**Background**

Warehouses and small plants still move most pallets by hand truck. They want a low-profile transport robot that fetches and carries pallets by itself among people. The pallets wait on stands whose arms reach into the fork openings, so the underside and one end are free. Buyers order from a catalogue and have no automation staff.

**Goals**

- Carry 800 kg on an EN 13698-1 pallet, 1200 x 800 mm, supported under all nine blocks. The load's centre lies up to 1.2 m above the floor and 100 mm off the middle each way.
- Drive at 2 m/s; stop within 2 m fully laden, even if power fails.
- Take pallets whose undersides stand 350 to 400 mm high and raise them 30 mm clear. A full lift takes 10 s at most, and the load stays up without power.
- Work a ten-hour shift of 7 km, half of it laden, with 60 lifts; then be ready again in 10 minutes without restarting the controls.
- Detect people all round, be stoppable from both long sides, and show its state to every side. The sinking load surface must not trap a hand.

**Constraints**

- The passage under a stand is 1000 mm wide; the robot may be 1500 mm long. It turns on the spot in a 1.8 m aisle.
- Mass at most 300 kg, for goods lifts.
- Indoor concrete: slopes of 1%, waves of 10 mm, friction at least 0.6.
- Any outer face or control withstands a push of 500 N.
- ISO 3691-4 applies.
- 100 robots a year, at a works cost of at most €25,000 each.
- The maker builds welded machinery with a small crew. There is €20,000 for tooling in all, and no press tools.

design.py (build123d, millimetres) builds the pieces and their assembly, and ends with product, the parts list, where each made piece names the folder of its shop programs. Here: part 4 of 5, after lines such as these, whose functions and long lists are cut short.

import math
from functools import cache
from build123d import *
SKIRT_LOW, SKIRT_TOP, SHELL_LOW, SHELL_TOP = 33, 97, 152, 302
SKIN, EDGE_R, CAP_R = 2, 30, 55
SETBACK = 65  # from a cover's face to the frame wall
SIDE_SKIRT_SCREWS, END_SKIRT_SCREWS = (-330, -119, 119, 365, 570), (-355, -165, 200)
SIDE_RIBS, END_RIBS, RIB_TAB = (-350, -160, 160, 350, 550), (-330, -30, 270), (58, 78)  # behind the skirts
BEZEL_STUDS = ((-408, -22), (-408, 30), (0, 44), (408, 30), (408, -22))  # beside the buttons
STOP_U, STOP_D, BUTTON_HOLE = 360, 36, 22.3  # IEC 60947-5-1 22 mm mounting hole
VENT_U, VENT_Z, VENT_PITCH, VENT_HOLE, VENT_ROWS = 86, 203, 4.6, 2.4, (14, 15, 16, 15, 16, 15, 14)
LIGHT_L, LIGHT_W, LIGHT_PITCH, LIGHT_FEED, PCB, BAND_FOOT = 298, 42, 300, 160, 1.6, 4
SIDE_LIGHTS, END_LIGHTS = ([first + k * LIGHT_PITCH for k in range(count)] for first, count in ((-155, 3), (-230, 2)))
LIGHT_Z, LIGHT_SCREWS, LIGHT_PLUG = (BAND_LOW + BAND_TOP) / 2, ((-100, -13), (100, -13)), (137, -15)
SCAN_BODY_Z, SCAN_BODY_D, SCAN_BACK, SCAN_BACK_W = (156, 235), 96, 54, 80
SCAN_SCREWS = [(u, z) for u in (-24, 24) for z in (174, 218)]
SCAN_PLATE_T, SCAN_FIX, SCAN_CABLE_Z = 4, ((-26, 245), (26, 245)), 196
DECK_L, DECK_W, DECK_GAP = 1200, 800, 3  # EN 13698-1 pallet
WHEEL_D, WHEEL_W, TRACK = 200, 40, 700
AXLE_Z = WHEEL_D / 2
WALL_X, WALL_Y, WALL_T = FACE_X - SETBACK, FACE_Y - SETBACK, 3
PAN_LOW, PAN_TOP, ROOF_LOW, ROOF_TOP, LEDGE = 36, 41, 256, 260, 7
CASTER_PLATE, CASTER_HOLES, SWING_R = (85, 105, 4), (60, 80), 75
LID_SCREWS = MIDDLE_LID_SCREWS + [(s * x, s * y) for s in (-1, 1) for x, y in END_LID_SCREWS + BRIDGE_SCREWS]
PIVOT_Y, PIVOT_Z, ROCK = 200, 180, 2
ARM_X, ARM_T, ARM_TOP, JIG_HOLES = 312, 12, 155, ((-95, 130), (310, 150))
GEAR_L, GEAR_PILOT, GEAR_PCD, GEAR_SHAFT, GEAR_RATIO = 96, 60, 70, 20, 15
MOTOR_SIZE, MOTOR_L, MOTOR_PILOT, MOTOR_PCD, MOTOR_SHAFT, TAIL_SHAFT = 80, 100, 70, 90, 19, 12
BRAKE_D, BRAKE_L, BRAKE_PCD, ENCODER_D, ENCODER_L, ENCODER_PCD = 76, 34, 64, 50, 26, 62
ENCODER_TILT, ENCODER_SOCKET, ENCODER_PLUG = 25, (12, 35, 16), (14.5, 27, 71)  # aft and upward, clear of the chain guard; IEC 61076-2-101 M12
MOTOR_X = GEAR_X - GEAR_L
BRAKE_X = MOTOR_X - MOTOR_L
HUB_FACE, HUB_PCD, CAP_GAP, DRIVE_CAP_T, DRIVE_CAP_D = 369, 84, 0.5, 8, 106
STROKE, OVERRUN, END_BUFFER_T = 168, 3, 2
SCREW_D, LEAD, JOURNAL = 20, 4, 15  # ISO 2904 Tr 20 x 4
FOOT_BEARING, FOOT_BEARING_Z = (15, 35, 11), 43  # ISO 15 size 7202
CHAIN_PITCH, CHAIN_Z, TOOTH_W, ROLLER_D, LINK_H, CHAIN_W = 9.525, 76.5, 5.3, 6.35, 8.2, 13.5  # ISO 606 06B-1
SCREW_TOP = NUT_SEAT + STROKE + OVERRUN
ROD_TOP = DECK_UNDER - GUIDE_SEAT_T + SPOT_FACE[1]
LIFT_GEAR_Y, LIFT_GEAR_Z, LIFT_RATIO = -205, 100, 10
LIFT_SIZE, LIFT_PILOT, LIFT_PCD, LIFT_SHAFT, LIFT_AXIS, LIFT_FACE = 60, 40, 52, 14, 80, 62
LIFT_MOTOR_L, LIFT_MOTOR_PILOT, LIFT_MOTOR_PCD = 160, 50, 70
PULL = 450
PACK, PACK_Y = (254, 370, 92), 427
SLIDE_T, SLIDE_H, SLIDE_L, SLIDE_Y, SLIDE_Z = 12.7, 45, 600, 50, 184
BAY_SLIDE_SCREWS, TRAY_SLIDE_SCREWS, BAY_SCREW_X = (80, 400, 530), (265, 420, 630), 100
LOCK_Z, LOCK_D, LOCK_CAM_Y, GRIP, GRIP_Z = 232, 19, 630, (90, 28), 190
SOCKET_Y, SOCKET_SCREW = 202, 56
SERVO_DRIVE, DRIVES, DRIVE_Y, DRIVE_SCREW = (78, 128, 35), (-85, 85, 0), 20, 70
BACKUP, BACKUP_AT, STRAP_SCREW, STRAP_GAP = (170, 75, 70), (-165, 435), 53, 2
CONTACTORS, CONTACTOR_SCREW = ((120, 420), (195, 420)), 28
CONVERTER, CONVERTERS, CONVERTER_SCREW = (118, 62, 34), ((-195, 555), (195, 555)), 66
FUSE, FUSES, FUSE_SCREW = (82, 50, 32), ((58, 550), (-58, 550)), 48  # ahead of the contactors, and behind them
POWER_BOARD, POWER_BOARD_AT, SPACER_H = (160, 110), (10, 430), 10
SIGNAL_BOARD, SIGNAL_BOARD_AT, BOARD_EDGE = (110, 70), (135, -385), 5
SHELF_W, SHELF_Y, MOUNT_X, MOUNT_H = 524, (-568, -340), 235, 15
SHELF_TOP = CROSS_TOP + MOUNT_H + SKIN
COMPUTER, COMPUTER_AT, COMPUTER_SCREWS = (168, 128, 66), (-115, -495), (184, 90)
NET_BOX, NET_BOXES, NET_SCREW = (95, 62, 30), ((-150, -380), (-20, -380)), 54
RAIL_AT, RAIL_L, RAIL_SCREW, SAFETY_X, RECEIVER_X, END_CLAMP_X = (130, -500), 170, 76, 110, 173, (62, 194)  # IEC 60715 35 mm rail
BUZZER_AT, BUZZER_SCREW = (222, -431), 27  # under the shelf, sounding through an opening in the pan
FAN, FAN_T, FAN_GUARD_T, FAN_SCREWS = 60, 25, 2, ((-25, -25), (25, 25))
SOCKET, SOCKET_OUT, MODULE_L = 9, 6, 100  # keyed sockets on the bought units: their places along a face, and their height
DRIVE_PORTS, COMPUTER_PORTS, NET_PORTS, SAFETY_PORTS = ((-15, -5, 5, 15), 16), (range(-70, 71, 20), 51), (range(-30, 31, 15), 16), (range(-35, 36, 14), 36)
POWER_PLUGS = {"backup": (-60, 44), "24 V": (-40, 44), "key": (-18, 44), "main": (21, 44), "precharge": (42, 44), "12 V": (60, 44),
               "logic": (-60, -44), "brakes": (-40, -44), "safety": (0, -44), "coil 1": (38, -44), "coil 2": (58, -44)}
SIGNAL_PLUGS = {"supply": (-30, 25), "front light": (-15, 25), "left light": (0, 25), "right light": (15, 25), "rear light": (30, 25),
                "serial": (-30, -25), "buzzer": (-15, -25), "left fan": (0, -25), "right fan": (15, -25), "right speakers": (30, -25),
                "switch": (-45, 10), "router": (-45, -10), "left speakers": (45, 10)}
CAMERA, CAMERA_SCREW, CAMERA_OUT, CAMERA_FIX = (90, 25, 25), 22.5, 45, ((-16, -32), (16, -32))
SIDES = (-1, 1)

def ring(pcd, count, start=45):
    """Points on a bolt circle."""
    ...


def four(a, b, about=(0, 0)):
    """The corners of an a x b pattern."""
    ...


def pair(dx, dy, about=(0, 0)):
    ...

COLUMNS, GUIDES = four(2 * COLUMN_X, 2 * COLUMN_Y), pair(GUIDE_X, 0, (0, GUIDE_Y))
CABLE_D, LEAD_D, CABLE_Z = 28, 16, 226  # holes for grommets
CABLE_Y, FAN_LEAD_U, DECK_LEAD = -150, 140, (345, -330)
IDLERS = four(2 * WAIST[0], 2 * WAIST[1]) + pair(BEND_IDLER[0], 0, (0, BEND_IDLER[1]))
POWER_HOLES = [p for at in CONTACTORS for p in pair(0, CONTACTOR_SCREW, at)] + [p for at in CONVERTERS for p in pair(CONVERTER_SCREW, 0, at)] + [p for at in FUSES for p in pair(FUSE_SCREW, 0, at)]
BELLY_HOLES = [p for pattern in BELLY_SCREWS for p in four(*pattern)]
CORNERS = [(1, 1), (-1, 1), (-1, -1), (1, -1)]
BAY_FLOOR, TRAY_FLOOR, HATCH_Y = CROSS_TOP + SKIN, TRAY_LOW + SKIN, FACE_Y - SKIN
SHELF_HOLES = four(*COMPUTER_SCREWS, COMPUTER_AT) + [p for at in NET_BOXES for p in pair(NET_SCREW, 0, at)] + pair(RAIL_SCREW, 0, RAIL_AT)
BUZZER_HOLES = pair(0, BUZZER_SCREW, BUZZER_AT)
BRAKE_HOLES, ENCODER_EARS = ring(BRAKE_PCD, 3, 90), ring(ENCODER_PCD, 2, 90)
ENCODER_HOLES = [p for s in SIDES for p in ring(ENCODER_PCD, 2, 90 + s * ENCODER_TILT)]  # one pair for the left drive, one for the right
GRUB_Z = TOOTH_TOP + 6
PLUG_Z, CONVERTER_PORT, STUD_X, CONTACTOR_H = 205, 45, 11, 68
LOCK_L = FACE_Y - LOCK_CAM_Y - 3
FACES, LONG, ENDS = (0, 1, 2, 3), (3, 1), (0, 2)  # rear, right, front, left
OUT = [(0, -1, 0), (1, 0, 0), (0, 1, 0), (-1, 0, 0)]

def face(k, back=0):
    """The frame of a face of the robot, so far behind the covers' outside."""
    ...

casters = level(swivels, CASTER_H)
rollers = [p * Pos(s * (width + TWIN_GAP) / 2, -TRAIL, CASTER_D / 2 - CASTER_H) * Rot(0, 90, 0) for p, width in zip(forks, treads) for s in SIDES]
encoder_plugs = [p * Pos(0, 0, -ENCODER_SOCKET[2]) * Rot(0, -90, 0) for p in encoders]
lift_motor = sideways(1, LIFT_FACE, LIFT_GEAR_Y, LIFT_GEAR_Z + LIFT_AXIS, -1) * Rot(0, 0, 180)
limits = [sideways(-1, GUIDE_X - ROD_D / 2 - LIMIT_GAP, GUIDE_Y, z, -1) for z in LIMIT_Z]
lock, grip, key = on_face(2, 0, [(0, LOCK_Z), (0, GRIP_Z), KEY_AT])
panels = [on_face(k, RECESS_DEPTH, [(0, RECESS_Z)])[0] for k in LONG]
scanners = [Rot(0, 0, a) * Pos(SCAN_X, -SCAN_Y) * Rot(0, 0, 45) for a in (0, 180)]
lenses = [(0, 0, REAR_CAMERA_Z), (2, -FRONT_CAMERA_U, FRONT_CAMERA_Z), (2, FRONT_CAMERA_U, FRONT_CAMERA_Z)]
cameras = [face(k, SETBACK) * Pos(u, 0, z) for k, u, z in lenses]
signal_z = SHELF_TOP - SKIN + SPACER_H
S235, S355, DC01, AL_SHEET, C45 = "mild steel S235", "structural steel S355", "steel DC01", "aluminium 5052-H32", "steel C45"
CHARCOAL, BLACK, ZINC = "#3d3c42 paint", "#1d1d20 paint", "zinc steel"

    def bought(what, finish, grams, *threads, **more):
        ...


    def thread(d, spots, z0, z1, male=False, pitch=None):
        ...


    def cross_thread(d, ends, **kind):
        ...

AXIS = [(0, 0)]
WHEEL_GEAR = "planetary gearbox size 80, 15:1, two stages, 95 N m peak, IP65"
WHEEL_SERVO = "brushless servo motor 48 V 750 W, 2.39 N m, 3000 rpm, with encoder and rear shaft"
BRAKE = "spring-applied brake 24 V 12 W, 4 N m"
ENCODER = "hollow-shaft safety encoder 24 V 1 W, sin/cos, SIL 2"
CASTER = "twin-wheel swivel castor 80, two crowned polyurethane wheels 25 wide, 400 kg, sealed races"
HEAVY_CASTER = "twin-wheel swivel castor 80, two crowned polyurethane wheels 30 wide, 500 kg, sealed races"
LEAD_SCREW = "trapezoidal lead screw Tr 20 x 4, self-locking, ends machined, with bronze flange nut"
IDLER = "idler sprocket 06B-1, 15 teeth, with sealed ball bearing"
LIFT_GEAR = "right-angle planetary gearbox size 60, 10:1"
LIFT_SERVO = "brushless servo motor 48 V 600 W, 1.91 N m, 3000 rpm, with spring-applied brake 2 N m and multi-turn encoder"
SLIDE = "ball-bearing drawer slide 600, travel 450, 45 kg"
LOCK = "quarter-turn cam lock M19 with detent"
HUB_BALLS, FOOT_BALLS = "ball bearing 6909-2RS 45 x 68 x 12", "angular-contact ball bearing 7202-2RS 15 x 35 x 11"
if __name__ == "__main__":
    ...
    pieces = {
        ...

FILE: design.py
        "Wheel gear input": bought(WHEEL_GEAR, "steel", 250),
        "Wheel motor": bought(WHEEL_SERVO, "black paint", 2000, thread(4, BRAKE_HOLES, -MOTOR_L, 10 - MOTOR_L)),
        "Wheel rotor": bought(WHEEL_SERVO, "steel", 800),
        "Brake": bought(BRAKE, ZINC, 750, thread(3, ENCODER_HOLES, -BRAKE_L, 8 - BRAKE_L)),
        "Brake disc": bought(BRAKE, "steel", 80),
        "Safety encoder": bought(ENCODER, "aluminium", 160, cross_thread(12, [[(-r, 0, -ENCODER_SOCKET[2]) for r in (ENCODER_SOCKET[1], ENCODER_D / 2)]], male=True, pitch=1)),
        "Encoder plug": bought("straight plug M12 x 1, eight poles, moulded on", "black plastic", 15, thread(12, AXIS, ENCODER_PLUG[1], ENCODER_SOCKET[1], pitch=1)),
        "Encoder hub": bought(ENCODER, "steel", 40),
        "Hub bearing inner": bought(HUB_BALLS, "steel", 50),
        "Hub bearing outer": bought(HUB_BALLS, "steel", 80),
        "Hub circlip": bought("circlip DIN 471 45 x 1.75", "blackened steel", 8, material="spring steel", flexible=True),
        "Drive wheel": bought("drive wheel 200 x 40, polyurethane on cast iron, 800 kg, hub bored and tapped to order", "#232326 plastic", 4000, thread(6, ring(HUB_PCD, 6, 0), HUB_FACE - TRACK / 2, HUB_FACE - TRACK / 2 - 16)),
        "Drive cap bush": bought("coupling bush 10 x 15 x 6, polyurethane 92 Shore A", "#d8a028 plastic", 0.7, material="TPU"),
        "Caster plate": bought(CASTER, ZINC, 520),
        "Caster fork": bought(CASTER, ZINC, 400),
        "Caster wheel": bought(CASTER, "#232326 plastic", 240),
        "Rear caster plate": bought(HEAVY_CASTER, ZINC, 520),
        "Rear caster fork": bought(HEAVY_CASTER, ZINC, 450),
        "Rear caster wheel": bought(HEAVY_CASTER, "#232326 plastic", 290),
        "Foot bearing inner": bought(FOOT_BALLS, "steel", 16),
        "Foot bearing outer": bought(FOOT_BALLS, "steel", 29),
        "Foot circlip": bought("circlip DIN 472 35 x 1.5", "blackened steel", 4, material="spring steel", flexible=True),
        "Bearing nut": bought("self-locking bearing nut M15 x 1", "steel", 12, thread(JOURNAL, AXIS, 0, -6, pitch=1)),
        "Lead screw": bought(LEAD_SCREW, "steel", 500, thread(JOURNAL, AXIS, PAN_LOW, FOOT_BEARING_Z + 1.5, True, 1), thread(5, AXIS, SCREW_TOP, SCREW_TOP - 16)),
        "Lead nut": bought(LEAD_SCREW, "bronze", 270),
        "Grease nipple": bought("flush grease nipple 6, drive-in, after DIN 3405", ZINC, 1.5),
        "Deck screw": bought("shoulder screw ISO 7379 8 x 16, M6", "blackened steel", 14, thread(6, AXIS, 0, -11, True)),
        "Guide rod": bought("precision shaft 40, hard-anodised aluminium, cut to 255 and tapped M8", "dark grey anodised aluminium", 860, thread(8, AXIS, ROD_TOP, ROD_TOP - 22), material="aluminium 6061-T6"),
        "Safety edge": bought("pressure-sensitive safety edge 8 x 8, made up as a frame 1200 x 800, with 8k2 end resistor", "black rubber", 340, material="rubber EPDM"),
        "Screw sprocket": bought("sprocket 06B-1, 17 teeth hardened, bore 15 with keyway", "blackened steel", 100),
        "Motor sprocket": bought("sprocket 06B-1, 17 teeth hardened, bore 14 with keyway", "blackened steel", 135, cross_thread(5, [((0, -15, GRUB_Z), (0, -7, GRUB_Z))])),
        "Guide bush": bought("polymer plain bush 40 x 44 x 20, dry-running, bore E10 when pressed in", "#e8dcb0 plastic", 8, material="acetal (POM)"),
        "Wiper": bought("wiper ring 40 x 48 x 5", "black rubber", 4, material="rubber NBR"),
        "End buffer": bought("buffer washer 20.4 x 26 x 2, 90 Shore A", "black rubber", 1, material="rubber NBR"),
        "Idler bearing": bought(IDLER, "steel", 9),
        "Idler sprocket": bought(IDLER, "blackened steel", 62),
        "Chain": bought("roller chain 06B-1, 302 links with connecting link", "blackened steel", 1150),
        "Lift gearbox": bought(LIFT_GEAR, "black paint", 1250, thread(5, ring(LIFT_PCD, 4), 0, 12),
                               cross_thread(5, [((LIFT_FACE, y, LIFT_AXIS + z), (LIFT_FACE - 12, y, LIFT_AXIS + z)) for y, z in ring(LIFT_MOTOR_PCD, 4)])),
        "Lift gear output": bought(LIFT_GEAR, "steel", 350, thread(5, AXIS, -25, -9)),
        "Lift gear input": bought(LIFT_GEAR, "steel", 250),
        "Lift motor": bought(LIFT_SERVO, "black paint", 1600),
        "Lift rotor": bought(LIFT_SERVO, "steel", 600),
        "Limit switch": bought("inductive limit switch M12 x 1, 4 mm on all metals, 24 V 0.2 W", "nickel", 25, thread(12, AXIS, 2, 45, True, 1)),
        "Limit switch nut": bought("lock nut M12 x 1", "nickel", 4, thread(12, AXIS, 0, 4, pitch=1)),
        "Slide rail": bought(SLIDE, ZINC, 520, cross_thread(4, [((0, y - SLIDE_Y, 0), (4, y - SLIDE_Y, 0)) for y in BAY_SLIDE_SCREWS])),
        "Slide runner": bought(SLIDE, ZINC, 380, cross_thread(4, [((SLIDE_T, y - SLIDE_Y, 0), (4.1, y - SLIDE_Y, 0)) for y in TRAY_SLIDE_SCREWS])),
        "Lock barrel": bought(LOCK, "black plastic", 30, thread(LOCK_D, AXIS, 0, 0.4 - LOCK_L, True, 1)),
        "Lock plug": bought(LOCK, "chrome", 20, thread(5, AXIS, -LOCK_L - 2.8, 7 - LOCK_L)),
        "Barrel nut": bought("lock nut M19 x 1", ZINC, 7, thread(LOCK_D, AXIS, 0, 4, pitch=1)),
        "Lock cam": bought("steel cam 33 with square 8, for a quarter-turn lock", ZINC, 12),
        "Drawer grip": bought("snap-in flush pull 90 x 28", "black plastic", 16, material="ABS"),
        "Strap pad": bought("self-adhesive foam pad 150 x 36 x 3", "black rubber", 2, material="EPDM foam"),
        "Main battery": bought("lithium-ion battery pack 48 V 42 Ah, 100 A peak, with protection board and thermistors", "#2f5f8f paint", 13500),
        "Battery socket": bought("floating blind-mate battery connector 48 V 120 A with data contacts", "black plastic", 180),
        "Servo drive": bought("servo drive 48 V 20 A, 60 A peak, with safe torque off and brake output", "#a32424 paint", 350),
        "Backup battery": bought("lithium-ion battery pack 36 V 4.2 Ah with charger, protection board and thermistor", "#2f5f8f plastic", 1200),
        "Contactor": bought("DC contactor 48 V 100 A, coil 24 V 3 W, with mirror contact", "black plastic", 200),
        "Converter 24 V": bought("DC-DC converter 30-60 V to 24 V 8 A", "aluminium", 330),
        "Converter 12 V": bought("DC-DC converter 30-60 V to 12 V 10 A", "aluminium", 330),
        "Main fuse": bought("covered two-way holder with bolt-down fuses 58 V, 60 A and 10 A", "black plastic", 130),
        "Branch fuses": bought("covered four-way holder with fuses 58 V, three of 30 A and one of 3 A", "black plastic", 150),
        "Board spacer": bought("hexagon spacer M3 x 10, male and female", "brass", 2, thread(3, AXIS, 0, -6, True), thread(3, AXIS, SPACER_H, SPACER_H - 7)),
        "Shelf mount": bought("rubber mount 20 x 15, M6 male and female", "black rubber", 15, thread(6, AXIS, 0, -10, True), thread(6, AXIS, MOUNT_H, MOUNT_H - 8), material="rubber NR"),
        "Computer": bought("embedded computer with graphics processor 12 V 60 W", "#55585c paint", 1600),
        "Ethernet switch": bought("gigabit Ethernet switch, 8 ports, 24 V 4 W", "#1f3f6f paint", 250),
        "Radio router": bought("wireless LAN router with lift radio 24 V 5 W", "aluminium", 220),
        "Buzzer": bought("piezo buzzer 24 V 0.5 W, 100 dB", "black plastic", 30),
        "Mounting rail": bought("top-hat rail 35 x 7.5 x 170", ZINC, 58),
        "Safety controller": bought("safety controller 24 V 8 W with speed monitoring, 8k2 input and eight safe outputs of 2 A that switch coils off fast, at -45 V", "#e8c020 plastic", 450),
        "Remote stop receiver": bought("radio stop receiver 24 V 2 W, two channels", "light grey plastic", 150),
        "End clamp": bought("end clamp for 35 mm rail", "light grey plastic", 9, material="PA6"),
        "Fan": bought("fan 60 x 25, 24 V 2 W", "black plastic", 65),
        "Fan guard": bought("finger guard 60 x 60", "black plastic", 4, material="PA6"),
        "Stereo camera": bought("stereo camera, USB 5 V 2 W", "black paint", 75, thread(3, pair(CAMERA_SCREW, 0), -CAMERA[2] / 2, 6 - CAMERA[2] / 2)),
        "Laser scanner": bought("safety laser scanner 275 degrees, 24 V 7 W", "#0c0c10 plastic", 1100, cross_thread(5, [((u, SCAN_BACK, z), (u, SCAN_BACK - 9, z)) for u, z in SCAN_SCREWS])),
        **dict.fromkeys(("Grommet", "Deck grommet"), bought("rubber grommet 22 for a 28 hole", "black rubber", 3, material="rubber EPDM")),
        **dict.fromkeys(("Small grommet", "Light grommet"), bought("rubber grommet 10 for a 16 hole", "black rubber", 1.5, material="rubber EPDM")),
        "Weld stud": bought("weld stud ISO 13918 PT M4 x 20", "aluminium", 1, thread(4, AXIS, 1, 21, True), material=AL_SHEET),
        "Stop button": bought("emergency stop button 22 mm, two break contacts, 24 V 3 A", "#e8483c plastic", 45, thread(22, AXIS, 0, -14, True, 1.5)),
        "Reset button": bought("recessed push button 22 mm, 24 V 2 A", "stainless steel", 35, thread(22, AXIS, 0, -14, True, 1.5)),
        "Key switch": bought("key switch 22 mm, tow, off and on, 60 V 10 A", "stainless steel", 50, thread(22, AXIS, 0, -14, True, 1.5)),
        "Button nut": bought("ring nut M22 x 1.5", "black plastic", 3, thread(22, AXIS, 0, 5, pitch=1.5)),
        "Antenna": bought("hinged rod antenna 2.4 and 5 GHz on an RP-SMA bulkhead", "#141416 plastic", 22, thread(6.35, AXIS, 0, -12, True, 0.7)),
        "Antenna nut": bought("bulkhead nut 1/4-36", "brass", 0.4, thread(6.35, AXIS, 0, 2, pitch=0.7)),
        "Speaker": bought("loudspeaker 72 x 48, 8 ohm 3 W, self-adhesive gasket", "black plastic", 40),
    }

    def n(name, *numbers):
        """Copies of a piece by their numbers."""
        return [f"{name}-{k}" for k in numbers]

    def batch(name, size, k=0):
        """The k-th batch of so many copies."""
        return n(name, *range(k * size + 1, k * size + size + 1))

    def one(k, *names):
        """The k-th copy of each of these pieces."""
        return [f"{name}-{k + 1}" for name in names]

    HANDS, WHEELS = ("left", "right"), ("left front", "right front", "left rear", "right rear")
    bodies, joints = {"frame": ["Floor pan-1"]}, []

    def joint(name, kind, on, members, at, axis, **more):
        bodies[name] = members
        joints.append({"name": name, "type": kind, "on": on, "moves": name, "at": list(at), "axis": list(axis), **more})

    X, Y, Z = (1, 0, 0), (0, 1, 0), (0, 0, 1)
    for k, (s, hand) in enumerate(zip(SIDES, HANDS)):
        joint(f"{hand} bogie", "hinge", "frame",
              one(k, "Bogie arm", "Bogie brace", "Pivot boss", "Caster seat", "Gearbox skid", "Spindle", "Wheel gearbox", "Wheel motor", "Brake", "Safety encoder", "Encoder plug",
                  "Hub spacer", "Hub circlip", "Caster plate")
              + n("Pivot bush", k + 1, k + 3) + batch("Brace cheek", 2, k) + batch("Hub bearing inner", 2, k) + batch("Brake screw", 3, k) + batch("Encoder screw", 2, k)
              + [c for name in ("Spindle screw", "Gearbox screw", "Motor screw", "Caster bolt") for c in batch(name, 4, k)],
              (s * (ARM_X + ARM_T / 2), PIVOT_Y, PIVOT_Z), X, range=[-ROCK, ROCK], holds_by="load")  # it follows the floor under its two wheels
        joint(f"{hand} wheel", "hinge", f"{hand} bogie", one(k, "Drive wheel", "Drive cap", "Wheel gear output") + one(k + 5, "Stop washer", "Stop washer screw")
              + batch("Hub bearing outer", 2, k) + batch("Drive cap screw", 6, k) + batch("Drive cap bush", 6, k),
              (s * TRACK / 2, 0, AXLE_Z), (-1, 0, 0))
        joint(f"{hand} rotor", "hinge", f"{hand} bogie", one(k, "Wheel rotor", "Wheel gear input", "Brake disc", "Encoder hub"), (s * MOTOR_X, 0, AXLE_Z), (-1, 0, 0))
    ROLLERS = [f"{wheel} {which}" for wheel in WHEELS for which in ("roller", "twin roller")]
    caster_plates, caster_forks, caster_wheels = (batch(f"Caster {name}", count) + batch(f"Rear caster {name}", count) for name, count in (("plate", 2), ("fork", 2), ("wheel", 4)))
    for k, wheel in enumerate(WHEELS):
        joint(f"{wheel} swivel", "hinge", f"{HANDS[k]} bogie" if k < 2 else "frame", [caster_forks[k]], casters[k].position, Z)
        for i in (2 * k, 2 * k + 1):
            joint(ROLLERS[i], "hinge", f"{wheel} swivel", [caster_wheels[i]], rollers[i].position, -Plane(rollers[i]).z_dir)
    deck = {"Deck plate": 1, "Safety edge": 1, "Deck beam": 4, "Deck rib": 3, "Deck tie": 6, "Deck outrigger": 6, "Deck seat": 4, "Guide seat": 2, "Guide rod": 2, "Guide screw": 2, "Grip pad": 9,
            "Deck screw": 8, "Deck washer": 10, "Cushion": 4, "Carrier": 4, "Carrier cap": 4, "Grease nipple": 4, "Lead nut": 4, "Lead nut screw": 16}
    joint("lift", "slide", "frame", [c for name, count in deck.items() for c in batch(name, count)], (0, 0, SHELL_TOP), Z, range=[0, STROKE])
    for k, at in enumerate(COLUMNS):
        joint(f"screw {k + 1}", "hinge", "frame", one(k, "Lead screw", "Screw sprocket", "Bearing nut", "Stop washer", "Stop washer screw") + n("End buffer", k + 1, k + 5) + batch("Foot bearing inner", 2, k),
              (*at, CHAIN_Z), Z)
    for k, at in enumerate(IDLERS):
        joint(f"idler {k + 1}", "hinge", "frame", one(k, "Idler sprocket"), (*at, CHAIN_Z), Z)
    joint("lift sprocket", "hinge", "frame", one(0, "Motor sprocket", "Lift gear output", "Sprocket set screw") + one(4, "Stop washer", "Stop washer screw"), (0, LIFT_GEAR_Y, CHAIN_Z), Z)
    joint("lift rotor", "hinge", "frame", one(0, "Lift rotor", "Lift gear input"), lift_motor.position, X)
    joint("drawer", "slide", "frame", one(0, "Battery tray", "Hatch", "Lock barrel", "Barrel nut", "Drawer grip", "Main battery", "Front battery guide", "Rear battery guide")
          + batch("Battery guide screw", 4) + batch("Slide runner", 2) + batch("Runner screw", 6) + batch("Hatch screw", 4) + batch("Hatch nut", 4),
          (0, PACK_Y, SLIDE_Z), Y, range=[0, PULL], after={"lock": 90})
    joint("lock", "hinge", "drawer", one(0, "Lock plug", "Lock cam", "Cam screw"), lock.position, Y, range=[0, 90], holds_by=["Lock barrel-1", "Lock plug-1"])

    def chained(follows, copy, crossed):
        return {"follows": follows, "drive": "screw 1", "between": ["Screw sprocket-1", copy], "belt": "Chain-1", **({"crossed": True} if crossed else {})}

    couples = [
        *[{"follows": f"{hand} rotor", "drive": f"{hand} wheel", "ratio": GEAR_RATIO, "between": one(k, "Wheel gear input", "Wheel gear output"), "unit": True} for k, hand in enumerate(HANDS)],
        *[{"follows": f"screw {k + 1}", "drive": "lift", "ratio": -360 / LEAD, "between": one(k, "Lead screw", "Lead nut"), "unit": True} for k in range(4)],
        *[chained(f"screw {k}", f"Screw sprocket-{k}", False) for k in (2, 3, 4)],
        *[chained(f"idler {k}", f"Idler sprocket-{k}", k <= 4) for k in range(1, 7)],
        chained("lift sprocket", "Motor sprocket-1", True),
        {"follows": "lift rotor", "drive": "lift sprocket", "ratio": LIFT_RATIO, "between": ["Lift gear input-1", "Lift gear output-1"], "unit": True},
    ]

    def joined(how, these, those):
        """Each of these to the one of those at the same place in its list, or to the only one."""
        return [[a, those[k * len(those) // len(these)], how] for k, a in enumerate(these)]

    def at_faces(name, on_end, on_side):
        """The copies of a piece that every face has, face by face."""
        firsts = [0, on_end, on_end + on_side, 2 * on_end + on_side, 2 * (on_end + on_side)]
        return [n(name, *range(a + 1, b + 1)) for a, b in zip(firsts, firsts[1:])]

    walls = one(0, "Left wall", "Right wall", "Rear wall", "Front wall") + batch("Girder", 2)
    face_walls, ribs = one(0, "Rear wall", "Right wall", "Front wall", "Left wall"), at_faces("Skirt rib", len(END_RIBS), len(SIDE_RIBS))
    more_nuts = [n("Camera nut", 1, 2) + batch("Fan nut", 4), n("Scanner nut", 1, 2), n("Camera nut", 3, 4, 5, 6), n("Scanner nut", 3, 4)]
    wall_nuts = [nuts + batch("Cover nut", 2, k) for k, nuts in zip(FACES, at_faces("Skirt nut", len(END_SKIRT_SCREWS), len(SIDE_SKIRT_SCREWS)))]
    cross_nuts = [batch(name, 2, k) for name in ("Bay nut", "Mount nut") for k in (0, 1)]
    cross_walls, stays = batch("Cross member", 2) + batch("Caster wall", 2), one(0, "Left guide stay", "Right guide stay")
    skirts, diffusers = ([f"End {name}-1", f"Side {name}-2", f"End {name}-2", f"Side {name}-1"] for name in ("skirt", "diffuser"))
    board_nuts = at_faces("Light board nut", 2 * len(END_LIGHTS), 2 * len(SIDE_LIGHTS))
    shelf_nuts = batch("Clinch nut", len(SHELF_HOLES + BUZZER_HOLES))
    joins = [
        # MIG fillet welds, stitched on the long seams
        *joined("weld", walls + cross_walls + stays + batch("Wheel box", 2), ["Floor pan-1"]), *joined("weld", walls + batch("Guide sleeve", 2), ["Top frame-1"]),
        *[[c, g, "weld"] for c in cross_walls + walls[2:4] for g in batch("Girder", 2)],
        *[j for those in (walls[:2], walls[4:], batch("Guide sleeve", 2)) for j in joined("weld", stays, those)], *joined("weld", batch("Wheel box", 2), walls[4:]),
        ["Left wall-1", "Rear wall-1", "weld"], ["Right wall-1", "Front wall-1", "weld"],
        *joined("weld", cross_walls[2:], ["Rear seat-1"]), *joined("weld", batch("Pivot pad", 4), walls[:2] + walls[4:]),
        *[j for name in ("Buffer plate", "Pivot tie") for those in (walls[:2], walls[4:]) for j in joined("weld", batch(name, 4), those)], *joined("weld", batch("Pivot tie", 4), ["Top frame-1"]),
        *[j for k in FACES for j in joined("weld", ribs[k], [face_walls[k]])], *joined("weld", batch("Idler post", 6), ["Floor pan-1"]),
        *[j for name in ("Bogie brace", "Pivot boss", "Caster seat", "Gearbox skid") for j in joined("weld", batch(name, 2), batch("Bogie arm", 2))],
        *joined("weld", batch("Pivot boss", 2), batch("Bogie brace", 2)), *[j for name in ("Bogie arm", "Bogie brace") for j in joined("weld", batch("Brace cheek", 4), batch(name, 2))],
        *joined("weld", batch("Deck beam", 4) + batch("Deck rib", 3) + batch("Deck tie", 6) + batch("Deck outrigger", 6) + batch("Guide seat", 2), ["Deck plate-1"]),
        *joined("weld", batch("Deck outrigger", 6), n("Deck beam", 1, 4)), *joined("weld", batch("Guide seat", 2), n("Deck beam", 1, 4)),
        *[[rib, beam, "weld"] for rib in batch("Deck rib", 3) for beam in n("Deck beam", 2, 3)],
        *[[seat, beam, "weld"] for k in (0, 1) for seat in batch("Deck seat", 2, k) + batch("Deck tie", 3, k) for beam in batch("Deck beam", 2, k)],
        *joined("weld", batch("Weld stud", 2 * len(BEZEL_STUDS)), batch("Side cover", 2)),  # capacitor-discharge studs
        *joined("press", n("Pivot bush", 1, 3, 2, 4), batch("Pivot boss", 2)), *joined("press", batch("Hub bearing outer", 4), batch("Drive wheel", 2)),
        *joined("press", batch("Drive cap bush", 12), batch("Drive cap", 2)), *joined("press", batch("Grease nipple", 4), batch("Carrier", 4)),
        *joined("press", n("Guide bush", 1, 3, 2, 4), batch("Guide sleeve", 2)), *joined("press", batch("Wiper", 2), batch("Guide sleeve", 2)),
        *[j for k in FACES for j in joined("press", wall_nuts[k] + more_nuts[k], [face_walls[k]]) + joined("press", cross_nuts[k], [cross_walls[k]]) + joined("press", board_nuts[k], [skirts[k]])],
        *joined("press", batch("Drive nut", 8), ["Battery bay-1"]), *joined("press", batch("Hatch nut", 4), ["Battery tray-1"]),
        *joined("press", shelf_nuts + batch("Clinch standoff", 4), ["Control shelf-1"]),
        *joined("press", batch("Corner insert", 16), batch("Skirt corner", 4) + batch("Corner cap", 4)),  # knurled, and pressed in hot
        *joined("snap", batch("Hub circlip", 2), batch("Spindle", 2)), *joined("snap", batch("Foot circlip", 4), batch("Bearing housing", 4)),
        *joined("snap", n("Grommet", 1, 4, 2, 3), walls[:2]), *joined("snap", batch("Small grommet", 6), walls[2:4]), *joined("snap", batch("Light grommet", 4), face_walls),
        ["Deck grommet-1", "Top frame-1", "snap"],
        *joined("snap", one(0, "Safety controller", "Remote stop receiver") + batch("End clamp", 2), ["Mounting rail-1"]), ["Drawer grip-1", "Battery tray-1", "snap"],
        *joined("glue", batch("End buffer", 8), batch("Stop washer", 4) + batch("Screw sprocket", 4)), *joined("glue", batch("Grip pad", 9), ["Deck plate-1"]),  # contact adhesive
        *joined("glue", batch("Carrier cap", 4), batch("Carrier", 4)),  # anaerobic sealant
        # Adhesive tape, whose thickness is left out
        *joined("glue", batch("Speaker", 4), batch("Button panel", 2)), ["Strap pad-1", "Battery strap-1", "glue"], ["Safety edge-1", "Deck plate-1", "glue"],
        *joined("glue", diffusers, skirts), *joined("glue", batch("Camera window", 3), ["Rear cover-1", "Front cover-1", "Front cover-1"]),
        ["Main battery-1", "Battery tray-1", "rests"],  # between its two guides; while the drawer is shut, its plug holds it down
    ]

    # ------------------------------------------------------------ Order of assembly
    UP, DOWN, BACK = Z, (0, 0, -1), (0, -1, 0)

    def put(names, way=None, travel=60, **more):
        return {"put": [names] if isinstance(names, str) else names, **({"from": list(way), "travel": travel} if way else {}), **more}

    def group(name, steps, way=None, travel=60, **more):
        return [{"group": name, "steps": steps}, put("@" + name, way, travel, **more)]

    def caster_steps(k):
        steps = [put([caster_plates[k], caster_forks[k], *caster_wheels[2 * k:2 * k + 2]], DOWN, 130)]
        for bolt, (x, y) in zip(batch("Caster bolt", 4, k), four(*CASTER_HOLES)):
            steps.append(put(bolt, path=[[0, 0, -14], [0.7 * x, 0.65 * y, 0], [0, 0, -110]]))
        return steps

    def bogie_steps(k):
        out, inward = (SIDES[k], 0, 0), (-SIDES[k], 0, 0)
        drive = [put(one(k, "Wheel gearbox", "Wheel gear output", "Wheel gear input")), put(one(k, "Spindle"), out, 130), put(batch("Gearbox screw", 4, k), out, 90)]
        motor = [put(one(k, "Wheel motor", "Wheel rotor"), inward, 60), put(batch("Motor screw", 4, k), inward, 180),
                 put(one(k, "Brake", "Brake disc"), inward, 80), put(batch("Brake screw", 3, k), inward, 80),
                 put(one(k, "Safety encoder", "Encoder hub"), inward, 40), put(batch("Encoder screw", 2, k), inward, 50)]
        bearing = lambda i: one(2 * k + i, "Hub bearing inner", "Hub bearing outer")
        return [put(one(k, "Bogie arm")), put(one(k, "Pivot boss"), out, 60), put(batch("Brace cheek", 2, k), out, 40), put(one(k, "Bogie brace"), out, 70),
                put(one(k, "Caster seat"), DOWN, 120), put(one(k, "Gearbox skid"), inward, 60),
                put(n("Pivot bush", k + 1), inward, 90), put(n("Pivot bush", k + 3), out, 50),
                *group(f"{HANDS[k]} drive", drive, inward, 140), put(batch("Spindle screw", 4, k), inward, 130), *motor,
                put(bearing(0), out, 70), put(one(k, "Hub spacer"), out, 60), put(one(k, "Drive wheel"), out, 70), put(bearing(1), out, 50), put(one(k, "Hub circlip"), out, 40),
                put(batch("Drive cap screw", 6, k), out, 40), *group(f"{HANDS[k]} cap", [put(one(k, "Drive cap")), put(batch("Drive cap bush", 6, k), inward, 80)], out, 100),
                put(one(k + 5, "Stop washer"), out, 60), put(one(k + 5, "Stop washer screw"), out, 70), *caster_steps(k)]

    def pin_steps(k):
        out = OUT[LONG[k]]
        return [put(one(k, "Pivot pin"), out, 190), put(one(k, "Pin keeper"), path=[[0, 12, 0], [SIDES[k] * 70, 0, 0]]), put(batch("Keeper screw", 2, k), out, 90)]

    def column_steps(k):
        foot = [put(one(k, "Bearing housing")), *[put(one(2 * k + i, "Foot bearing inner", "Foot bearing outer"), UP, 50) for i in (0, 1)], put(one(k, "Foot circlip"), UP, 30)]
        carrier = [put(one(k, "Carrier")), put(one(k, "Grease nipple"), OUT[LONG[k // 2]], 20), put(one(k, "Carrier cap"), UP, 30)]
        return [put(one(k, "Lead screw", "Lead nut")), put(one(k, "End buffer"), UP, 30), put(one(k, "Stop washer"), UP, 30), put(one(k, "Stop washer screw"), UP, 40), *group(f"carrier {k + 1}", carrier, UP, 240),
                put(batch("Lead nut screw", 4, k), DOWN, 100), put(one(k + 4, "End buffer"), DOWN, 70), put(one(k, "Screw sprocket"), DOWN, 70),
                *group(f"foot {k + 1}", foot, DOWN, 60), put(one(k, "Bearing nut"), DOWN, 30)]

    def skirt_steps(k):
        return [put(skirts[k]), put(board_nuts[k], OUT[(k + 2) % 4], 20), put(light_boards[k], OUT[k], 90), put(light_guides[k], OUT[k], 90),
                put(board_screws[k], OUT[k], 90), put(diffusers[k], OUT[k], 90)]

    def cover_steps(k):
        out, inward = OUT[k], OUT[(k + 2) % 4]
        steps = [put({0: "Rear cover-1", 1: "Side cover-2", 2: "Front cover-1", 3: "Side cover-1"}[k])]
        if k in LONG:
            i = LONG.index(k)
            panel = [put(one(i, "Button panel")), put(batch("Stop button", 2, i) + one(i, "Reset button", "Antenna"), out, 70),
                     put(batch("Button nut", 3, i) + one(i, "Antenna nut"), inward, 60), put(batch("Speaker", 2, i), inward, 60)]
            steps += [put(batch("Weld stud", len(BEZEL_STUDS), i), inward, 70), put(one(i, "Bezel"), inward, 70), *group(f"{HANDS[i]} panel", panel, inward, 90), put(batch("Panel nut", len(BEZEL_STUDS), i), inward, 70)]
        elif k:
            steps += [put(n("Camera window", 2, 3), inward, 90), put("Key switch-1", out, 40), put("Button nut-7", inward, 60)]
        else:
            steps.append(put("Camera window-1", inward, 90))
        return steps + [put(one(k, "Cover bracket", "Mirrored cover bracket"), inward, 90), put(batch("Cover screw", 2, k), out, 30), put(batch("Soffit screw", 2, k), DOWN, 30)]

    def corner_steps(k, moulding):
        inward = diagonals[(k + 2) % 4]
        steps = [put(moulding), put(batch("Corner insert", 2, k), inward, 60), put(one(k, "Corner bracket"), inward, 60), put(batch("Corner screw", 2, k), inward, 110)]
        out = Vector(diagonals[k % 4])  # a lower corner's bracket dips under the skirts' ends
        return group(f"corner {k + 1}", steps, path=[list(out * 20), *[[0, 0, -6]] * (k < 4), list(out * 160)])

    def wall_steps(k):
        steps = [put(face_walls[k]), put(wall_nuts[k] + more_nuts[k] * (k in ENDS), OUT[(k + 2) % 4], 20)]
        if k in LONG:
            steps.append(put(more_nuts[k], diagonals[k], 20))
        return group(f"wall {k + 1}", steps + [put(ribs[k], OUT[k], 30)], UP, 240)

    def cross_steps(k, way=None, travel=60):
        return group(f"cross member {k + 1}", [put(cross_walls[k]), put(cross_nuts[k], DOWN, 20)], way, travel)

    skirt_screws, board_screws = at_faces("Skirt screw", 3, 5), at_faces("Light board screw", 2 * len(END_LIGHTS), 2 * len(SIDE_LIGHTS))
    light_boards, light_guides = (at_faces(name, len(END_LIGHTS), len(SIDE_LIGHTS)) for name in ("Light board", "Light guide"))
    diagonals = [(s * math.sqrt(0.5), t * math.sqrt(0.5), 0) for s, t in CORNERS]
    order = [
        put("Floor pan-1"), put(batch("Idler post", 6) + batch("Wheel box", 2), UP, 60),
        *group("caster box", [*cross_steps(2), put("Rear seat-1", BACK, 60), *cross_steps(3, BACK, 40)], UP, 150),
        *cross_steps(0, UP, 150), *cross_steps(1, UP, 150), put(batch("Girder", 2), UP, 240),
        put("Pivot pad-3", path=[[20, 0, 0], [0, 0, 240]]), put("Pivot pad-4", path=[[-20, 0, 0], [0, 0, 240]]),
        *[step for k in ENDS + LONG for step in wall_steps(k)], put(batch("Buffer plate", 4) + batch("Pivot tie", 4) + stays, UP, 240), put("Pivot pad-1", OUT[3], 80), put("Pivot pad-2", OUT[1], 80),
        put("Top frame-1", UP, 30), put(batch("Guide sleeve", 2), UP, 100),
        put(n("Guide bush", 1, 2), DOWN, 200), put(n("Guide bush", 3, 4), UP, 50), put(batch("Wiper", 2), UP, 30), put("Deck grommet-1", UP, 30),
        put(batch("Buffer", 4), DOWN, 190),
        *[step for k in range(4) for step in group(f"column {k + 1}", column_steps(k), UP, 280)], put(batch("Housing screw", 16), UP, 280),
        put("Limit switch nut-1", path=[[-45, 0, 0], [0, 0, -60]]), put("Limit switch nut-2", path=[[-45, 0, 0], [0, 0, -200]]),
        *[put(one(i, "Limit switch"), path=[[56, 0, 0], [0, 0, 230 - 110 * i]]) for i in (0, 1)], *[put(one(i + 2, "Limit switch nut"), path=[[25 + 15 * i, 0, 0], [0, 0, 230 - 110 * i]]) for i in (0, 1)],
        put(batch("Idler bearing", 6) + batch("Idler sprocket", 6), UP, 250), put(batch("Idler screw", 6), UP, 280),
        *group("lift drive", [put(one(0, "Lift gearbox", "Lift gear output", "Lift gear input")), put("Motor stand-1", DOWN, 60), put(batch("Lift gearbox screw", 4), DOWN, 90),
                              put("Motor sprocket-1", DOWN, 70), put("Sprocket set screw-1", BACK, 70), put("Stop washer-5", DOWN, 50), put("Stop washer screw-5", DOWN, 60),
                              put(one(0, "Lift motor", "Lift rotor"), X, 70), put(batch("Lift motor screw", 4), X, 190)], UP, 280),
        put(batch("Stand washer", 4), UP, 280), put(batch("Stand screw", 4), UP, 280), put("Chain-1", in_place="threaded"),
        put("Chain guard-1", path=[[0, 0, 20], [0, 25, 0], [0, 0, 200]]), put(batch("Guard screw", 2), UP, 280),
        *[step for k in (0, 1) for step in (*group(f"{HANDS[k]} bogie", bogie_steps(k), DOWN, 240), *pin_steps(k), put(one(k, "Encoder plug"), Plane(encoder_plugs[k]).z_dir, 30))],
        *caster_steps(2), *caster_steps(3),
        put("Belly plate-1", DOWN, 50), put(batch("Belly screw", len(BELLY_HOLES)), DOWN, 50),
        put(one(0, "Converter 24 V", "Converter 12 V", "Main fuse", "Branch fuses"), path=[[0, 0, 120], [0, -30, 0], [0, 0, 160]]),
        put(["Backup battery-1", *batch("Contactor", 2), *batch("Board spacer", 4)], UP, 280),
        *group("strap", [put("Battery strap-1"), put("Strap pad-1", DOWN, 90)], UP, 280), put("Power board-1", UP, 280),
        put(batch("Strap screw", 2) + batch("Power part screw", len(POWER_HOLES)) + batch("Board screw", 4), UP, 280),
        *group("drawer", [put("Battery tray-1"), put(batch("Hatch nut", 4), BACK, 20), put("Hatch-1", Y, 30), put(batch("Hatch screw", 4), Y, 30),
                          put(one(0, "Front battery guide", "Rear battery guide"), UP, 110), put(batch("Battery guide screw", 4), DOWN, 30),
                          put("Drawer grip-1", Y, 40), put(one(0, "Lock barrel", "Lock plug"), Y, 60), put("Barrel nut-1", path=[[0, -50, 0], [0, 0, 60]]),
                          *[put(one(k, "Slide rail", "Slide runner"), OUT[LONG[k]], 40) for k in (0, 1)],
                          *[put(batch("Runner screw", 3, k), path=[[-SIDES[k] * 40, 0, 0], [0, 0, 100]]) for k in (0, 1)],
                          *group("bay", [put("Battery bay-1"), put(batch("Drive nut", 8), DOWN, 20)], DOWN, 80),
                          *[put(batch("Rail screw", 3, k), OUT[LONG[k]], 30) for k in (0, 1)]], path=[[0, 0, 3.5], [0, 840, 0]]),
        put(batch("Bay screw", 4), UP, 170), put("Lock cam-1", path=[[0, -5, 0], [0, 0, -14], [0, -100, 0], [0, 0, 110]]), put("Cam screw-1", path=[[0, -100, 0], [0, 0, 100]]),
        put(batch("Servo drive", 3) + ["Battery socket-1"], UP, 170), put(batch("Drive screw", 8), UP, 170), put(batch("Shelf mount", 4), UP, 170),
        *group("controls", [put("Control shelf-1"), put(shelf_nuts[:-2] + batch("Clinch standoff", 4), DOWN, 30), put(shelf_nuts[-2:], UP, 30),
                            put("Buzzer-1", DOWN, 40), put(batch("Buzzer screw", 2), DOWN, 50),
                            *group("rail", [put("Mounting rail-1"), put("Safety controller-1", UP, 30), put("Remote stop receiver-1", UP, 30), put(batch("End clamp", 2), UP, 30)], UP, 40),
                            put(one(0, "Signal board", "Computer", "Ethernet switch", "Radio router"), UP, 100),
                            put(batch("Control part screw", len(SHELF_HOLES)) + batch("Board screw", 4, 1), UP, 110)], UP, 160),
        put(batch("Shelf screw", 4), UP, 160),
        *[put(batch("Small grommet", 3, i), OUT[k], 80) for i, k in enumerate(ENDS)], *[put(batch(name, count), BACK, 80) for name, count in (("Fan", 2), ("Fan guard", 2), ("Fan screw", 4))],
        *[step for i, (k, _, _) in enumerate(lenses) for step in (*group(f"camera {i + 1}", [put(one(i, "Camera bracket")), put(one(i, "Stereo camera"), UP, 30), put(batch("Camera screw", 2, i), DOWN, 50)], OUT[k], 90),
                                                                 put(batch("Camera bracket screw", 2, i), OUT[k], 90))],
        put("Grommet-3", diagonals[3], 80), put("Grommet-4", diagonals[1], 80),
        *[step for i, (out, inward) in enumerate(((diagonals[3], diagonals[1]), (diagonals[1], diagonals[3])))
          for step in (*group(f"scanner {i + 1}", [put(one(i, "Laser scanner")), put(one(i, "Scanner plate"), inward, 60), put(batch("Scanner screw", 4, i), inward, 60)], out, 220),
                       put(batch("Scanner plate screw", 2, i), out, 220))],
        *[put(one(i, "Grommet"), OUT[k], 80) for i, k in enumerate(LONG)], *[put(one(k, "Light grommet"), OUT[k], 80) for k in FACES],
        *[step for k in FACES for step in (*group(f"skirt {k + 1}", skirt_steps(k), OUT[k], 170), put(skirt_screws[k], OUT[k], 90))],
        *[step for k in FACES for step in corner_steps(k, f"Skirt corner-{k + 1}")], put(batch("Corner bracket screw", 8), DOWN, 70),
        *[step for k in FACES for step in (*group(f"cover {k + 1}", cover_steps(k), OUT[k], 100), put(batch("Cover bracket screw", 2, k), OUT[k], 100))],
        *[step for k in FACES for step in corner_steps(k + 4, f"Corner cap-{k + 1}")], put(batch("Corner bracket screw", 8, 1), UP, 70),
        put(["Top cover-1", *batch("Bridge", 2), *batch("End lid", 2)], UP, 70), put(batch("Top cover screw", len(LID_SCREWS)), UP, 70),
        put(batch("Cushion", 4), UP, 40),
        *group("deck", [put("Deck plate-1"), put(batch("Deck beam", 4), DOWN, 50), put(batch("Deck rib", 3) + batch("Deck tie", 6) + batch("Deck outrigger", 6) + batch("Deck seat", 4) + batch("Guide seat", 2), DOWN, 50),
                        put("Safety edge-1", DOWN, 40), put(batch("Grip pad", 9), UP, 30), put(batch("Guide rod", 2), DOWN, 50), put(n("Deck washer", 9, 10), UP, 30), put(batch("Guide screw", 2), UP, 50)], UP, 280),
        put(batch("Deck washer", 8), UP, 30), put(batch("Deck screw", 8), UP, 50),
        # The battery is laid into the open drawer, and rides in on it with the rear guide
        put("Main battery-1", path=[[0, PULL, 0], [0, 0, 170]], aside={c: [0, PULL, 0] for c in bodies["drawer"] + bodies["lock"] if c not in one(0, "Main battery", "Rear battery guide") + n("Battery guide screw", 3, 4)}),
    ]


    # ------------------------------------------------------------ Cables
    RED, MINUS, ORANGE, GREEN, YELLOW, BLUE, GREY = (f"{c} rubber" for c in ("red", "black", "orange", "green", "yellow", "blue", "grey"))
    FLAT = 1.3  # the thickness of the lights' four-core flat cable
    to, END = dict, None  # a leg of a cable: the coordinates that change; END is that of its far end

    def lead(d, finish, start, *legs, on="frame", held=1):
        """A cable along straight legs, with bends of 3.5 diameters' radius; so many of its last points are held on a bogie or the deck."""
        far = next(leg for leg in legs if not isinstance(leg, dict))
        corners = [Vector(start)]
        for leg in legs:
            if isinstance(leg, dict):
                leg = [last if axis not in leg else end if leg[axis] is END else leg[axis] for axis, last, end in zip("xyz", corners[-1], Vector(far))]
            corners.append(Vector(leg))
        ways = [(b - a).normalized() for a, b in zip(corners, corners[1:])]
        through = [(corners[0], ways[0])]
        for corner, before, after in zip(corners[1:], ways, ways[1:]):
            setback = 3.5 * d * math.tan(math.radians(before.get_angle(after)) / 2)
            through += [(corner - before * setback, before), (corner + after * setback, after)]
        through.append((corners[-1], ways[-1]))
        through = [p for p, q in zip(through, through[1:] + through[:1]) if (p[0] - q[0]).length > 2]
        if on != "frame":
            del through[-2]  # the last bend hangs free
        return {"d": d, "finish": finish, "through": [[on if k >= len(through) - held else "frame", *([round(c, 3) for c in v] for v in p)] for k, p in enumerate(through)]}

    def sockets(at, width, floor, ports):
        return lambda k, way=1: (at[0] + ports[0][k], at[1] + way * (width / 2 + SOCKET_OUT), floor + ports[1])

    def plugs(at, places, z):
        return lambda name, pin=0: (at[0] + places[name][0] + pin, at[1] + places[name][1], z + PCB + 2)

    def spot(frame, x, y, z):
        return (frame * Pos(x, y, z)).position

    left_drive, right_drive, lift_drive = (sockets((x, DRIVE_Y), SERVO_DRIVE[1], BAY_FLOOR, DRIVE_PORTS) for x in DRIVES)
    switch, router = (sockets(at, NET_BOX[1], SHELF_TOP, NET_PORTS) for at in NET_BOXES)
    computer, safety = sockets(COMPUTER_AT, COMPUTER[1], SHELF_TOP, COMPUTER_PORTS), sockets((SAFETY_X, RAIL_AT[1]), MODULE_L, SHELF_TOP, SAFETY_PORTS)
    receiver = lambda way: (RECEIVER_X, *safety(0, way)[1:])
    power, signal = plugs(POWER_BOARD_AT, POWER_PLUGS, PAN_TOP + SPACER_H), plugs(SIGNAL_BOARD_AT, SIGNAL_PLUGS, signal_z)
    battery = lambda x, z=PLUG_Z: (x, SOCKET_Y - 18, z)
    fuse = lambda k, x: (FUSES[k][0] + x, FUSES[k][1] - FUSE[1] / 2, PAN_TOP + 19)
    stud = lambda k, s, x=0, y=0, z=-4: (CONTACTORS[k][0] + s * STUD_X + x, CONTACTORS[k][1] + y, PAN_TOP + CONTACTOR_H + z)
    coil = lambda k: (CONTACTORS[k][0], CONTACTORS[k][1] - 21, PAN_TOP + 29)
    converter = lambda k, s: (CONVERTERS[k][0] + s * CONVERTER_PORT, CONVERTERS[k][1], PAN_TOP + CONVERTER[2] + SOCKET_OUT)
    backup = (BACKUP_AT[0] + 60, BACKUP_AT[1] + 30, PAN_TOP + BACKUP[2])
    wheel_motor = lambda s, k: (s * (MOTOR_X - (35, MOTOR_L - 16)[k]), -MOTOR_SIZE / 2 - 12, AXLE_Z)
    brake = lambda s: (s * (BRAKE_X - 10), -BRAKE_D / 2 * math.cos(math.radians(20)), AXLE_Z + BRAKE_D / 2 * math.sin(math.radians(20)))
    encoder = lambda k, out=0: spot(encoder_plugs[k], 0, 0, ENCODER_PLUG[2] + out)
    lift_servo = lambda k: spot(lift_motor, -LIFT_SIZE / 2 - 12, 0, (-35, 16 - LIFT_MOTOR_L)[k])
    camera = lambda i, y=CAMERA[1] / 2 - CAMERA_OUT: spot(cameras[i], 0, y, 0)
    scanner = lambda i, u, y=SCAN_BACK, up=0: spot(scanners[i], u, y, SCAN_CABLE_Z + up)
    fan = lambda s, x=VENT_U + FAN / 2, y=-WALL_Y - 18: (s * x, y, CABLE_Z)
    buzzer = (BUZZER_AT[0] + 21, BUZZER_AT[1], SHELF_TOP - SKIN - 16)
    on_panel = lambda i, u, v, z: spot(panels[i], u, v, z)
    on_band = lambda k, u, up=LIGHT_PLUG[1]: spot(face(k, SETBACK - SKIN), u, -PCB - 1.8, LIGHT_Z + up)
    band_plug = lambda k, at, s: on_band(k, at + s * (LIGHT_PLUG[0] + 4))

    def light_feed(k):
        """Through the grommet in the wall, and down to the plug of a light board."""
        at, s = (SIDE_LIGHTS[0], -1) if k % 2 else (END_LIGHTS[-1], 1)
        return on_band(k, at + s * LIGHT_FEED, 0), on_band(k, at + s * LIGHT_FEED), band_plug(k, at, s)

    # Rails
    #   48 V, 47 A rated, 100 A peak: main battery, its socket, 60 A fuse, two contactors in series (all 16 mm2), then a 30 A fuse and 6 mm2 to each servo drive.
    #     The power board precharges the drives through a PTC resistor and a forcibly guided 24 V relay; that lead (1.5 mm2) has a 3 A fuse at the drives' end.
    #   36 to 48 V, 8 A: the power board takes it through a 10 A fuse beside the main one (2.5 mm2), or from the backup battery, by diodes and the key switch.
    #   24 V, 8 A: converter, then fuses on the power board for the safety circuit and the signal board. 12 V, 10 A: converter to computer.
    # Drives: each servo drive has an orange motor cable (4 x 2.5 mm2: 20 A, and 60 A for two seconds) and a green encoder cable.
    #   The lift's motor cable has a further pair of 0.75 mm2 for its brake, and its drive reads the upper limit switch.
    #   The yellow loop through the three drives carries 24 V, CAN and both channels of safe torque off.
    # Safety controller: inputs are the four stop buttons and two resets (one two-channel loop a side), the remote stop receiver, both scanners,
    #   both safety encoders, the deck's safety edge, the towing supply, and the mirror contacts of contactors, precharge and interlock relay. Its safe 24 V outputs are safe torque off,
    #   the two contactor coils, the precharge relay and each wheel brake (yellow leads from the power board); with the output off, a brake closes.
    #   It also reads the lower limit switch, and passes it on to the lift's drive by CAN. Unless switch and lift encoder agree that the deck is down, it counts as raised.
    #   Each brake's coil hangs straight on its output, which reads it back, and has only a suppressor across it: its current is gone in 20 ms.
    #   A trip first slows the wheels by the drives at 1.35 m/s2, under speed monitoring, and closes the brakes at standstill (IEC 61800-5-2 SS1).
    #   The brakes alone stop the robot only on a fault or a loss of power: from 2 m/s in 1.5 m laden, and sliding in 1 m empty.
    #   A touch on the safety edge stops the sinking deck within 2 mm. The left antenna is the router's, the right one the remote stop's.
    # Towing: the key's third position leaves all else dead, and opens both wheel brakes from either battery, by a regulator of their own on the power board.
    #   A relay moves both coils over to it. While the safety circuit has power, a forcibly guided interlock relay keeps that supply from relay and brakes.
    #   The controller allows no travel unless the interlock reports open and the towing supply dead.
    # Computer: three cameras by USB, scanners and router by Ethernet, drives and battery by CAN, signal board by a serial line.
    # Signal board: four light bands, two pairs of speakers, buzzer and two fans; it passes 24 V on to switch and router.
    # Ten hours take 1.8 of the pack's 2 kWh: 140 W standing, 0.27 kWh to drive 7 km with the brakes open, half of it laden, and 0.13 kWh for 60 lifts.
    # Cable ties, and the edge trim in the frame's windows, are left out
    cables = [
        # 48 V and its return
        lead(8, RED, battery(35), to(y=155), to(x=75), to(x=95, z=215), to(x=155), to(y=495), to(z=135), to(x=END), to(z=END), fuse(0, 0)),
        lead(8, RED, fuse(0, 27), to(y=510), to(x=95, y=475, z=END), to(x=END, y=450), stud(0, -1, y=4)),
        lead(8, RED, stud(0, 1, x=4), stud(1, -1, x=-4)),
        lead(8, RED, stud(1, 1, z=0), to(z=143), to(y=483), to(x=END), to(y=495, z=END), fuse(1, 15)),
        lead(5.5, RED, fuse(1, -30), to(y=503), to(z=125), to(x=-155), to(z=215), to(y=145), to(x=END), to(z=END), left_drive(1)),
        lead(5.5, RED, fuse(1, -15), to(y=503), to(z=132), to(y=510, x=-115), to(x=-162), to(z=222), to(y=150), to(x=END), to(y=110), to(z=END), lift_drive(1)),
        lead(5.5, RED, fuse(1, 0), to(y=503), to(z=139), to(y=517, x=-115), to(x=-169), to(z=229), to(y=130), to(x=END), to(z=END), right_drive(1)),
        lead(5.5, MINUS, battery(-35), to(y=160), to(x=END, z=END), left_drive(0)),
        lead(5.5, MINUS, battery(-15), to(y=165), to(y=135, z=END), lift_drive(0)),
        lead(5.5, MINUS, battery(15), to(y=160), to(x=END, z=END), right_drive(0)),
        lead(4, RED, fuse(0, -27), to(y=505), to(z=95), to(x=END, y=END), power("main", 2.5)),
        lead(4, MINUS, battery(-25), to(y=140), to(x=0, z=222), to(x=164), to(y=400), to(z=125), to(x=END), to(y=END), power("main", -2.5)),
        lead(3, RED, fuse(1, 30), to(y=510), to(z=105), to(x=35), to(x=END, y=END), power("precharge")),
        # Backup, 24 V and 12 V
        lead(5.5, MINUS, backup, to(z=135), to(x=END, y=END), power("backup")),
        lead(5.5, MINUS, spot(key, 0, 0, -30), to(y=570), to(z=125), to(x=END), to(y=END), power("key")),
        lead(5.5, MINUS, power("24 V", 3), to(z=108), to(x=-100, y=492), to(x=-130, y=530), to(x=-180), to(x=END, y=END), converter(0, -1)),
        lead(5.5, MINUS, converter(0, 1), to(z=101), to(x=-100, y=490), to(x=-55), to(x=END, y=END), power("24 V", -3)),
        lead(5.5, MINUS, power("12 V"), to(z=117), to(x=END, y=END), converter(1, -1)),
        lead(6, MINUS, converter(1, 1), to(z=115), to(y=580, x=180), to(x=-269), to(z=170), to(y=-400), to(z=END), to(x=END), computer(0)),
        lead(5.5, MINUS, power("logic"), to(z=135), to(x=170), to(z=220), to(y=145), to(x=140, y=115), to(y=-105), to(x=END, y=-140), to(y=END), signal("supply")),
        lead(4, MINUS, signal("switch"), to(z=195), to(y=-308), to(x=-115), to(x=-130, z=END), to(x=END), switch(0)),
        lead(4, MINUS, signal("router"), to(z=200), to(y=-320), to(x=50), to(x=30, z=END), to(x=END), router(4)),
        # Motors, brakes, encoders and limit switches
        lead(9.5, ORANGE, left_drive(0, -1), to(y=-85), to(z=END), to(x=END), wheel_motor(-1, 0), on="left bogie"),
        lead(5.5, GREEN, left_drive(1, -1), to(y=-72), to(x=-70, z=END), to(x=END), wheel_motor(-1, 1), on="left bogie"),
        lead(4, YELLOW, power("brakes", -2.5), to(z=120), to(x=-60, y=374), to(x=-183), to(z=215), to(y=-100), to(x=-60), to(z=END), to(y=-62), to(x=END), brake(-1), on="left bogie"),
        lead(5.5, GREEN, safety(1), to(y=-410), to(x=END), to(y=END), encoder(0, 24), encoder(0), on="left bogie"),
        lead(9.5, ORANGE, right_drive(3, -1), to(y=-85), to(z=END), to(x=END), wheel_motor(1, 0), on="right bogie"),
        lead(5.5, GREEN, right_drive(2, -1), to(y=-72), to(x=70, z=END), to(x=END), wheel_motor(1, 1), on="right bogie"),
        lead(4, YELLOW, power("brakes", 2.5), to(z=126), to(x=-60, y=374), to(x=-177), to(z=228), to(y=-100), to(x=60), to(z=END), to(y=-62), to(x=END), brake(1), on="right bogie"),
        lead(5.5, GREEN, safety(2), to(y=-405), to(x=-40), to(y=END), to(x=END), encoder(1, 24), encoder(1), on="right bogie"),
        lead(11, ORANGE, lift_drive(2, -1), to(y=-122), to(x=END, z=END), lift_servo(0)),
        lead(5.5, GREEN, lift_drive(3, -1), to(y=-75), to(z=228), to(x=END), to(y=-115), to(z=END), lift_servo(1)),
        lead(3.5, YELLOW, safety(0), to(y=-425), to(z=240), to(y=-145), to(z=135), to(x=-255), to(y=END), to(z=END), spot(limits[0], 0, 0, 50)),
        lead(3.5, GREY, lift_drive(1, -1), to(y=-150), to(z=140), to(x=-245), to(z=END), to(y=END), spot(limits[1], 0, 0, 50)),
        # Safety circuit
        lead(8, YELLOW, power("safety"), to(z=115), to(x=182), to(z=238), to(y=-380), to(x=END), to(y=-420, z=END), safety(4)),
        # The safety edge's lead hangs in a loop between girder and wall, which gives it the stroke
        lead(4, YELLOW, safety(4, -1), to(y=-585), to(x=265), to(y=-400), to(x=310), to(y=-370), to(z=70), (*DECK_LEAD, 70), to(z=283), (DECK_W / 2 - 2 * SKIN, DECK_LEAD[1], 283), on="lift", held=2),
        lead(4, YELLOW, power("coil 1"), to(z=END), to(y=356), to(x=END), coil(0)),
        lead(4, YELLOW, power("coil 2"), to(z=76), to(y=356), to(x=135), to(x=150, z=END), to(x=END), coil(1)),
        lead(5.5, YELLOW, safety(3), to(y=-415), to(y=-400, z=215), to(y=-215), to(x=140, y=-185), to(y=110), to(x=END), to(z=END), right_drive(3)),
        lead(5.5, YELLOW, right_drive(2), to(y=125), to(x=55, z=160), to(x=END, z=END), lift_drive(3)),
        lead(5.5, YELLOW, lift_drive(2), to(y=125), to(x=-30, z=160), to(x=END, z=END), left_drive(3)),
        lead(4.5, YELLOW, safety(5, -1), to(y=-575), to(x=END), receiver(-1)),
        lead(5.5, YELLOW, safety(5), to(y=-420), to(x=205), to(y=-480), to(y=-495, z=END), to(y=END), scanner(0, 4, 95), scanner(0, 4)),
        lead(5.5, YELLOW, safety(1, -1), to(y=-590), to(z=165), to(x=-276), to(y=110), to(x=-269, y=140, z=158), to(y=260), to(x=-276, y=290, z=165), to(y=445), to(z=END), to(y=485), to(x=END), scanner(1, 4, 105, 14), scanner(1, 4, 70), scanner(1, 4)),
        lead(4.5, YELLOW, safety(2, -1), to(y=-585), to(z=170), to(x=-280), to(y=-155), to(z=220), to(x=END), to(z=185), to(y=-275), to(y=-295, z=END), on_panel(0, STOP_U - 10, 0, -28)),
        lead(4.5, YELLOW, safety(3, -1), to(y=-575), to(z=170), to(x=280), to(y=-155), to(z=220), to(x=END), to(z=185), to(y=-275), to(y=-295, z=END), on_panel(1, 10 - STOP_U, 0, -28)),
        *[lead(4.5, YELLOW, *(on_panel(i, s * u, v, -28) for u, v in ((STOP_U - 10, -6), (300, -6), (275, -22), (60, -22), (35, 0), (9.5, 0)))) for i in (0, 1) for s in SIDES],
        # Data
        lead(5, GREY, computer(6), to(y=-415), to(x=-45, y=-395), to(y=110), to(x=END), to(z=END), left_drive(2)),
        lead(4.5, GREY, computer(5), to(y=-400), to(x=-50), to(y=75), to(y=95, z=END), to(y=125), to(x=END), battery(0)),
        lead(4, GREY, computer(7), to(y=END), to(x=END), signal("serial")),
        lead(4.5, MINUS, computer(3), to(y=-400), to(x=-85), to(x=-75, z=END), to(x=END), camera(0, 5), camera(0)),
        lead(4.5, MINUS, computer(1), to(y=-395), to(x=-269), to(z=180), to(y=495), to(z=END), to(x=END), camera(2, 5), camera(2)),
        lead(4.5, MINUS, computer(4), to(y=-410), to(y=-400, z=215), to(y=-375), to(x=-55), to(y=135), to(x=175.5), to(y=425), to(x=END), to(y=520), to(y=540, z=END), camera(1, 5), camera(1)),
        lead(5.5, BLUE, computer(2), to(y=-420), to(x=END, y=-405), to(y=-360), to(y=-345, z=225), to(y=-320), to(z=END), switch(2)),
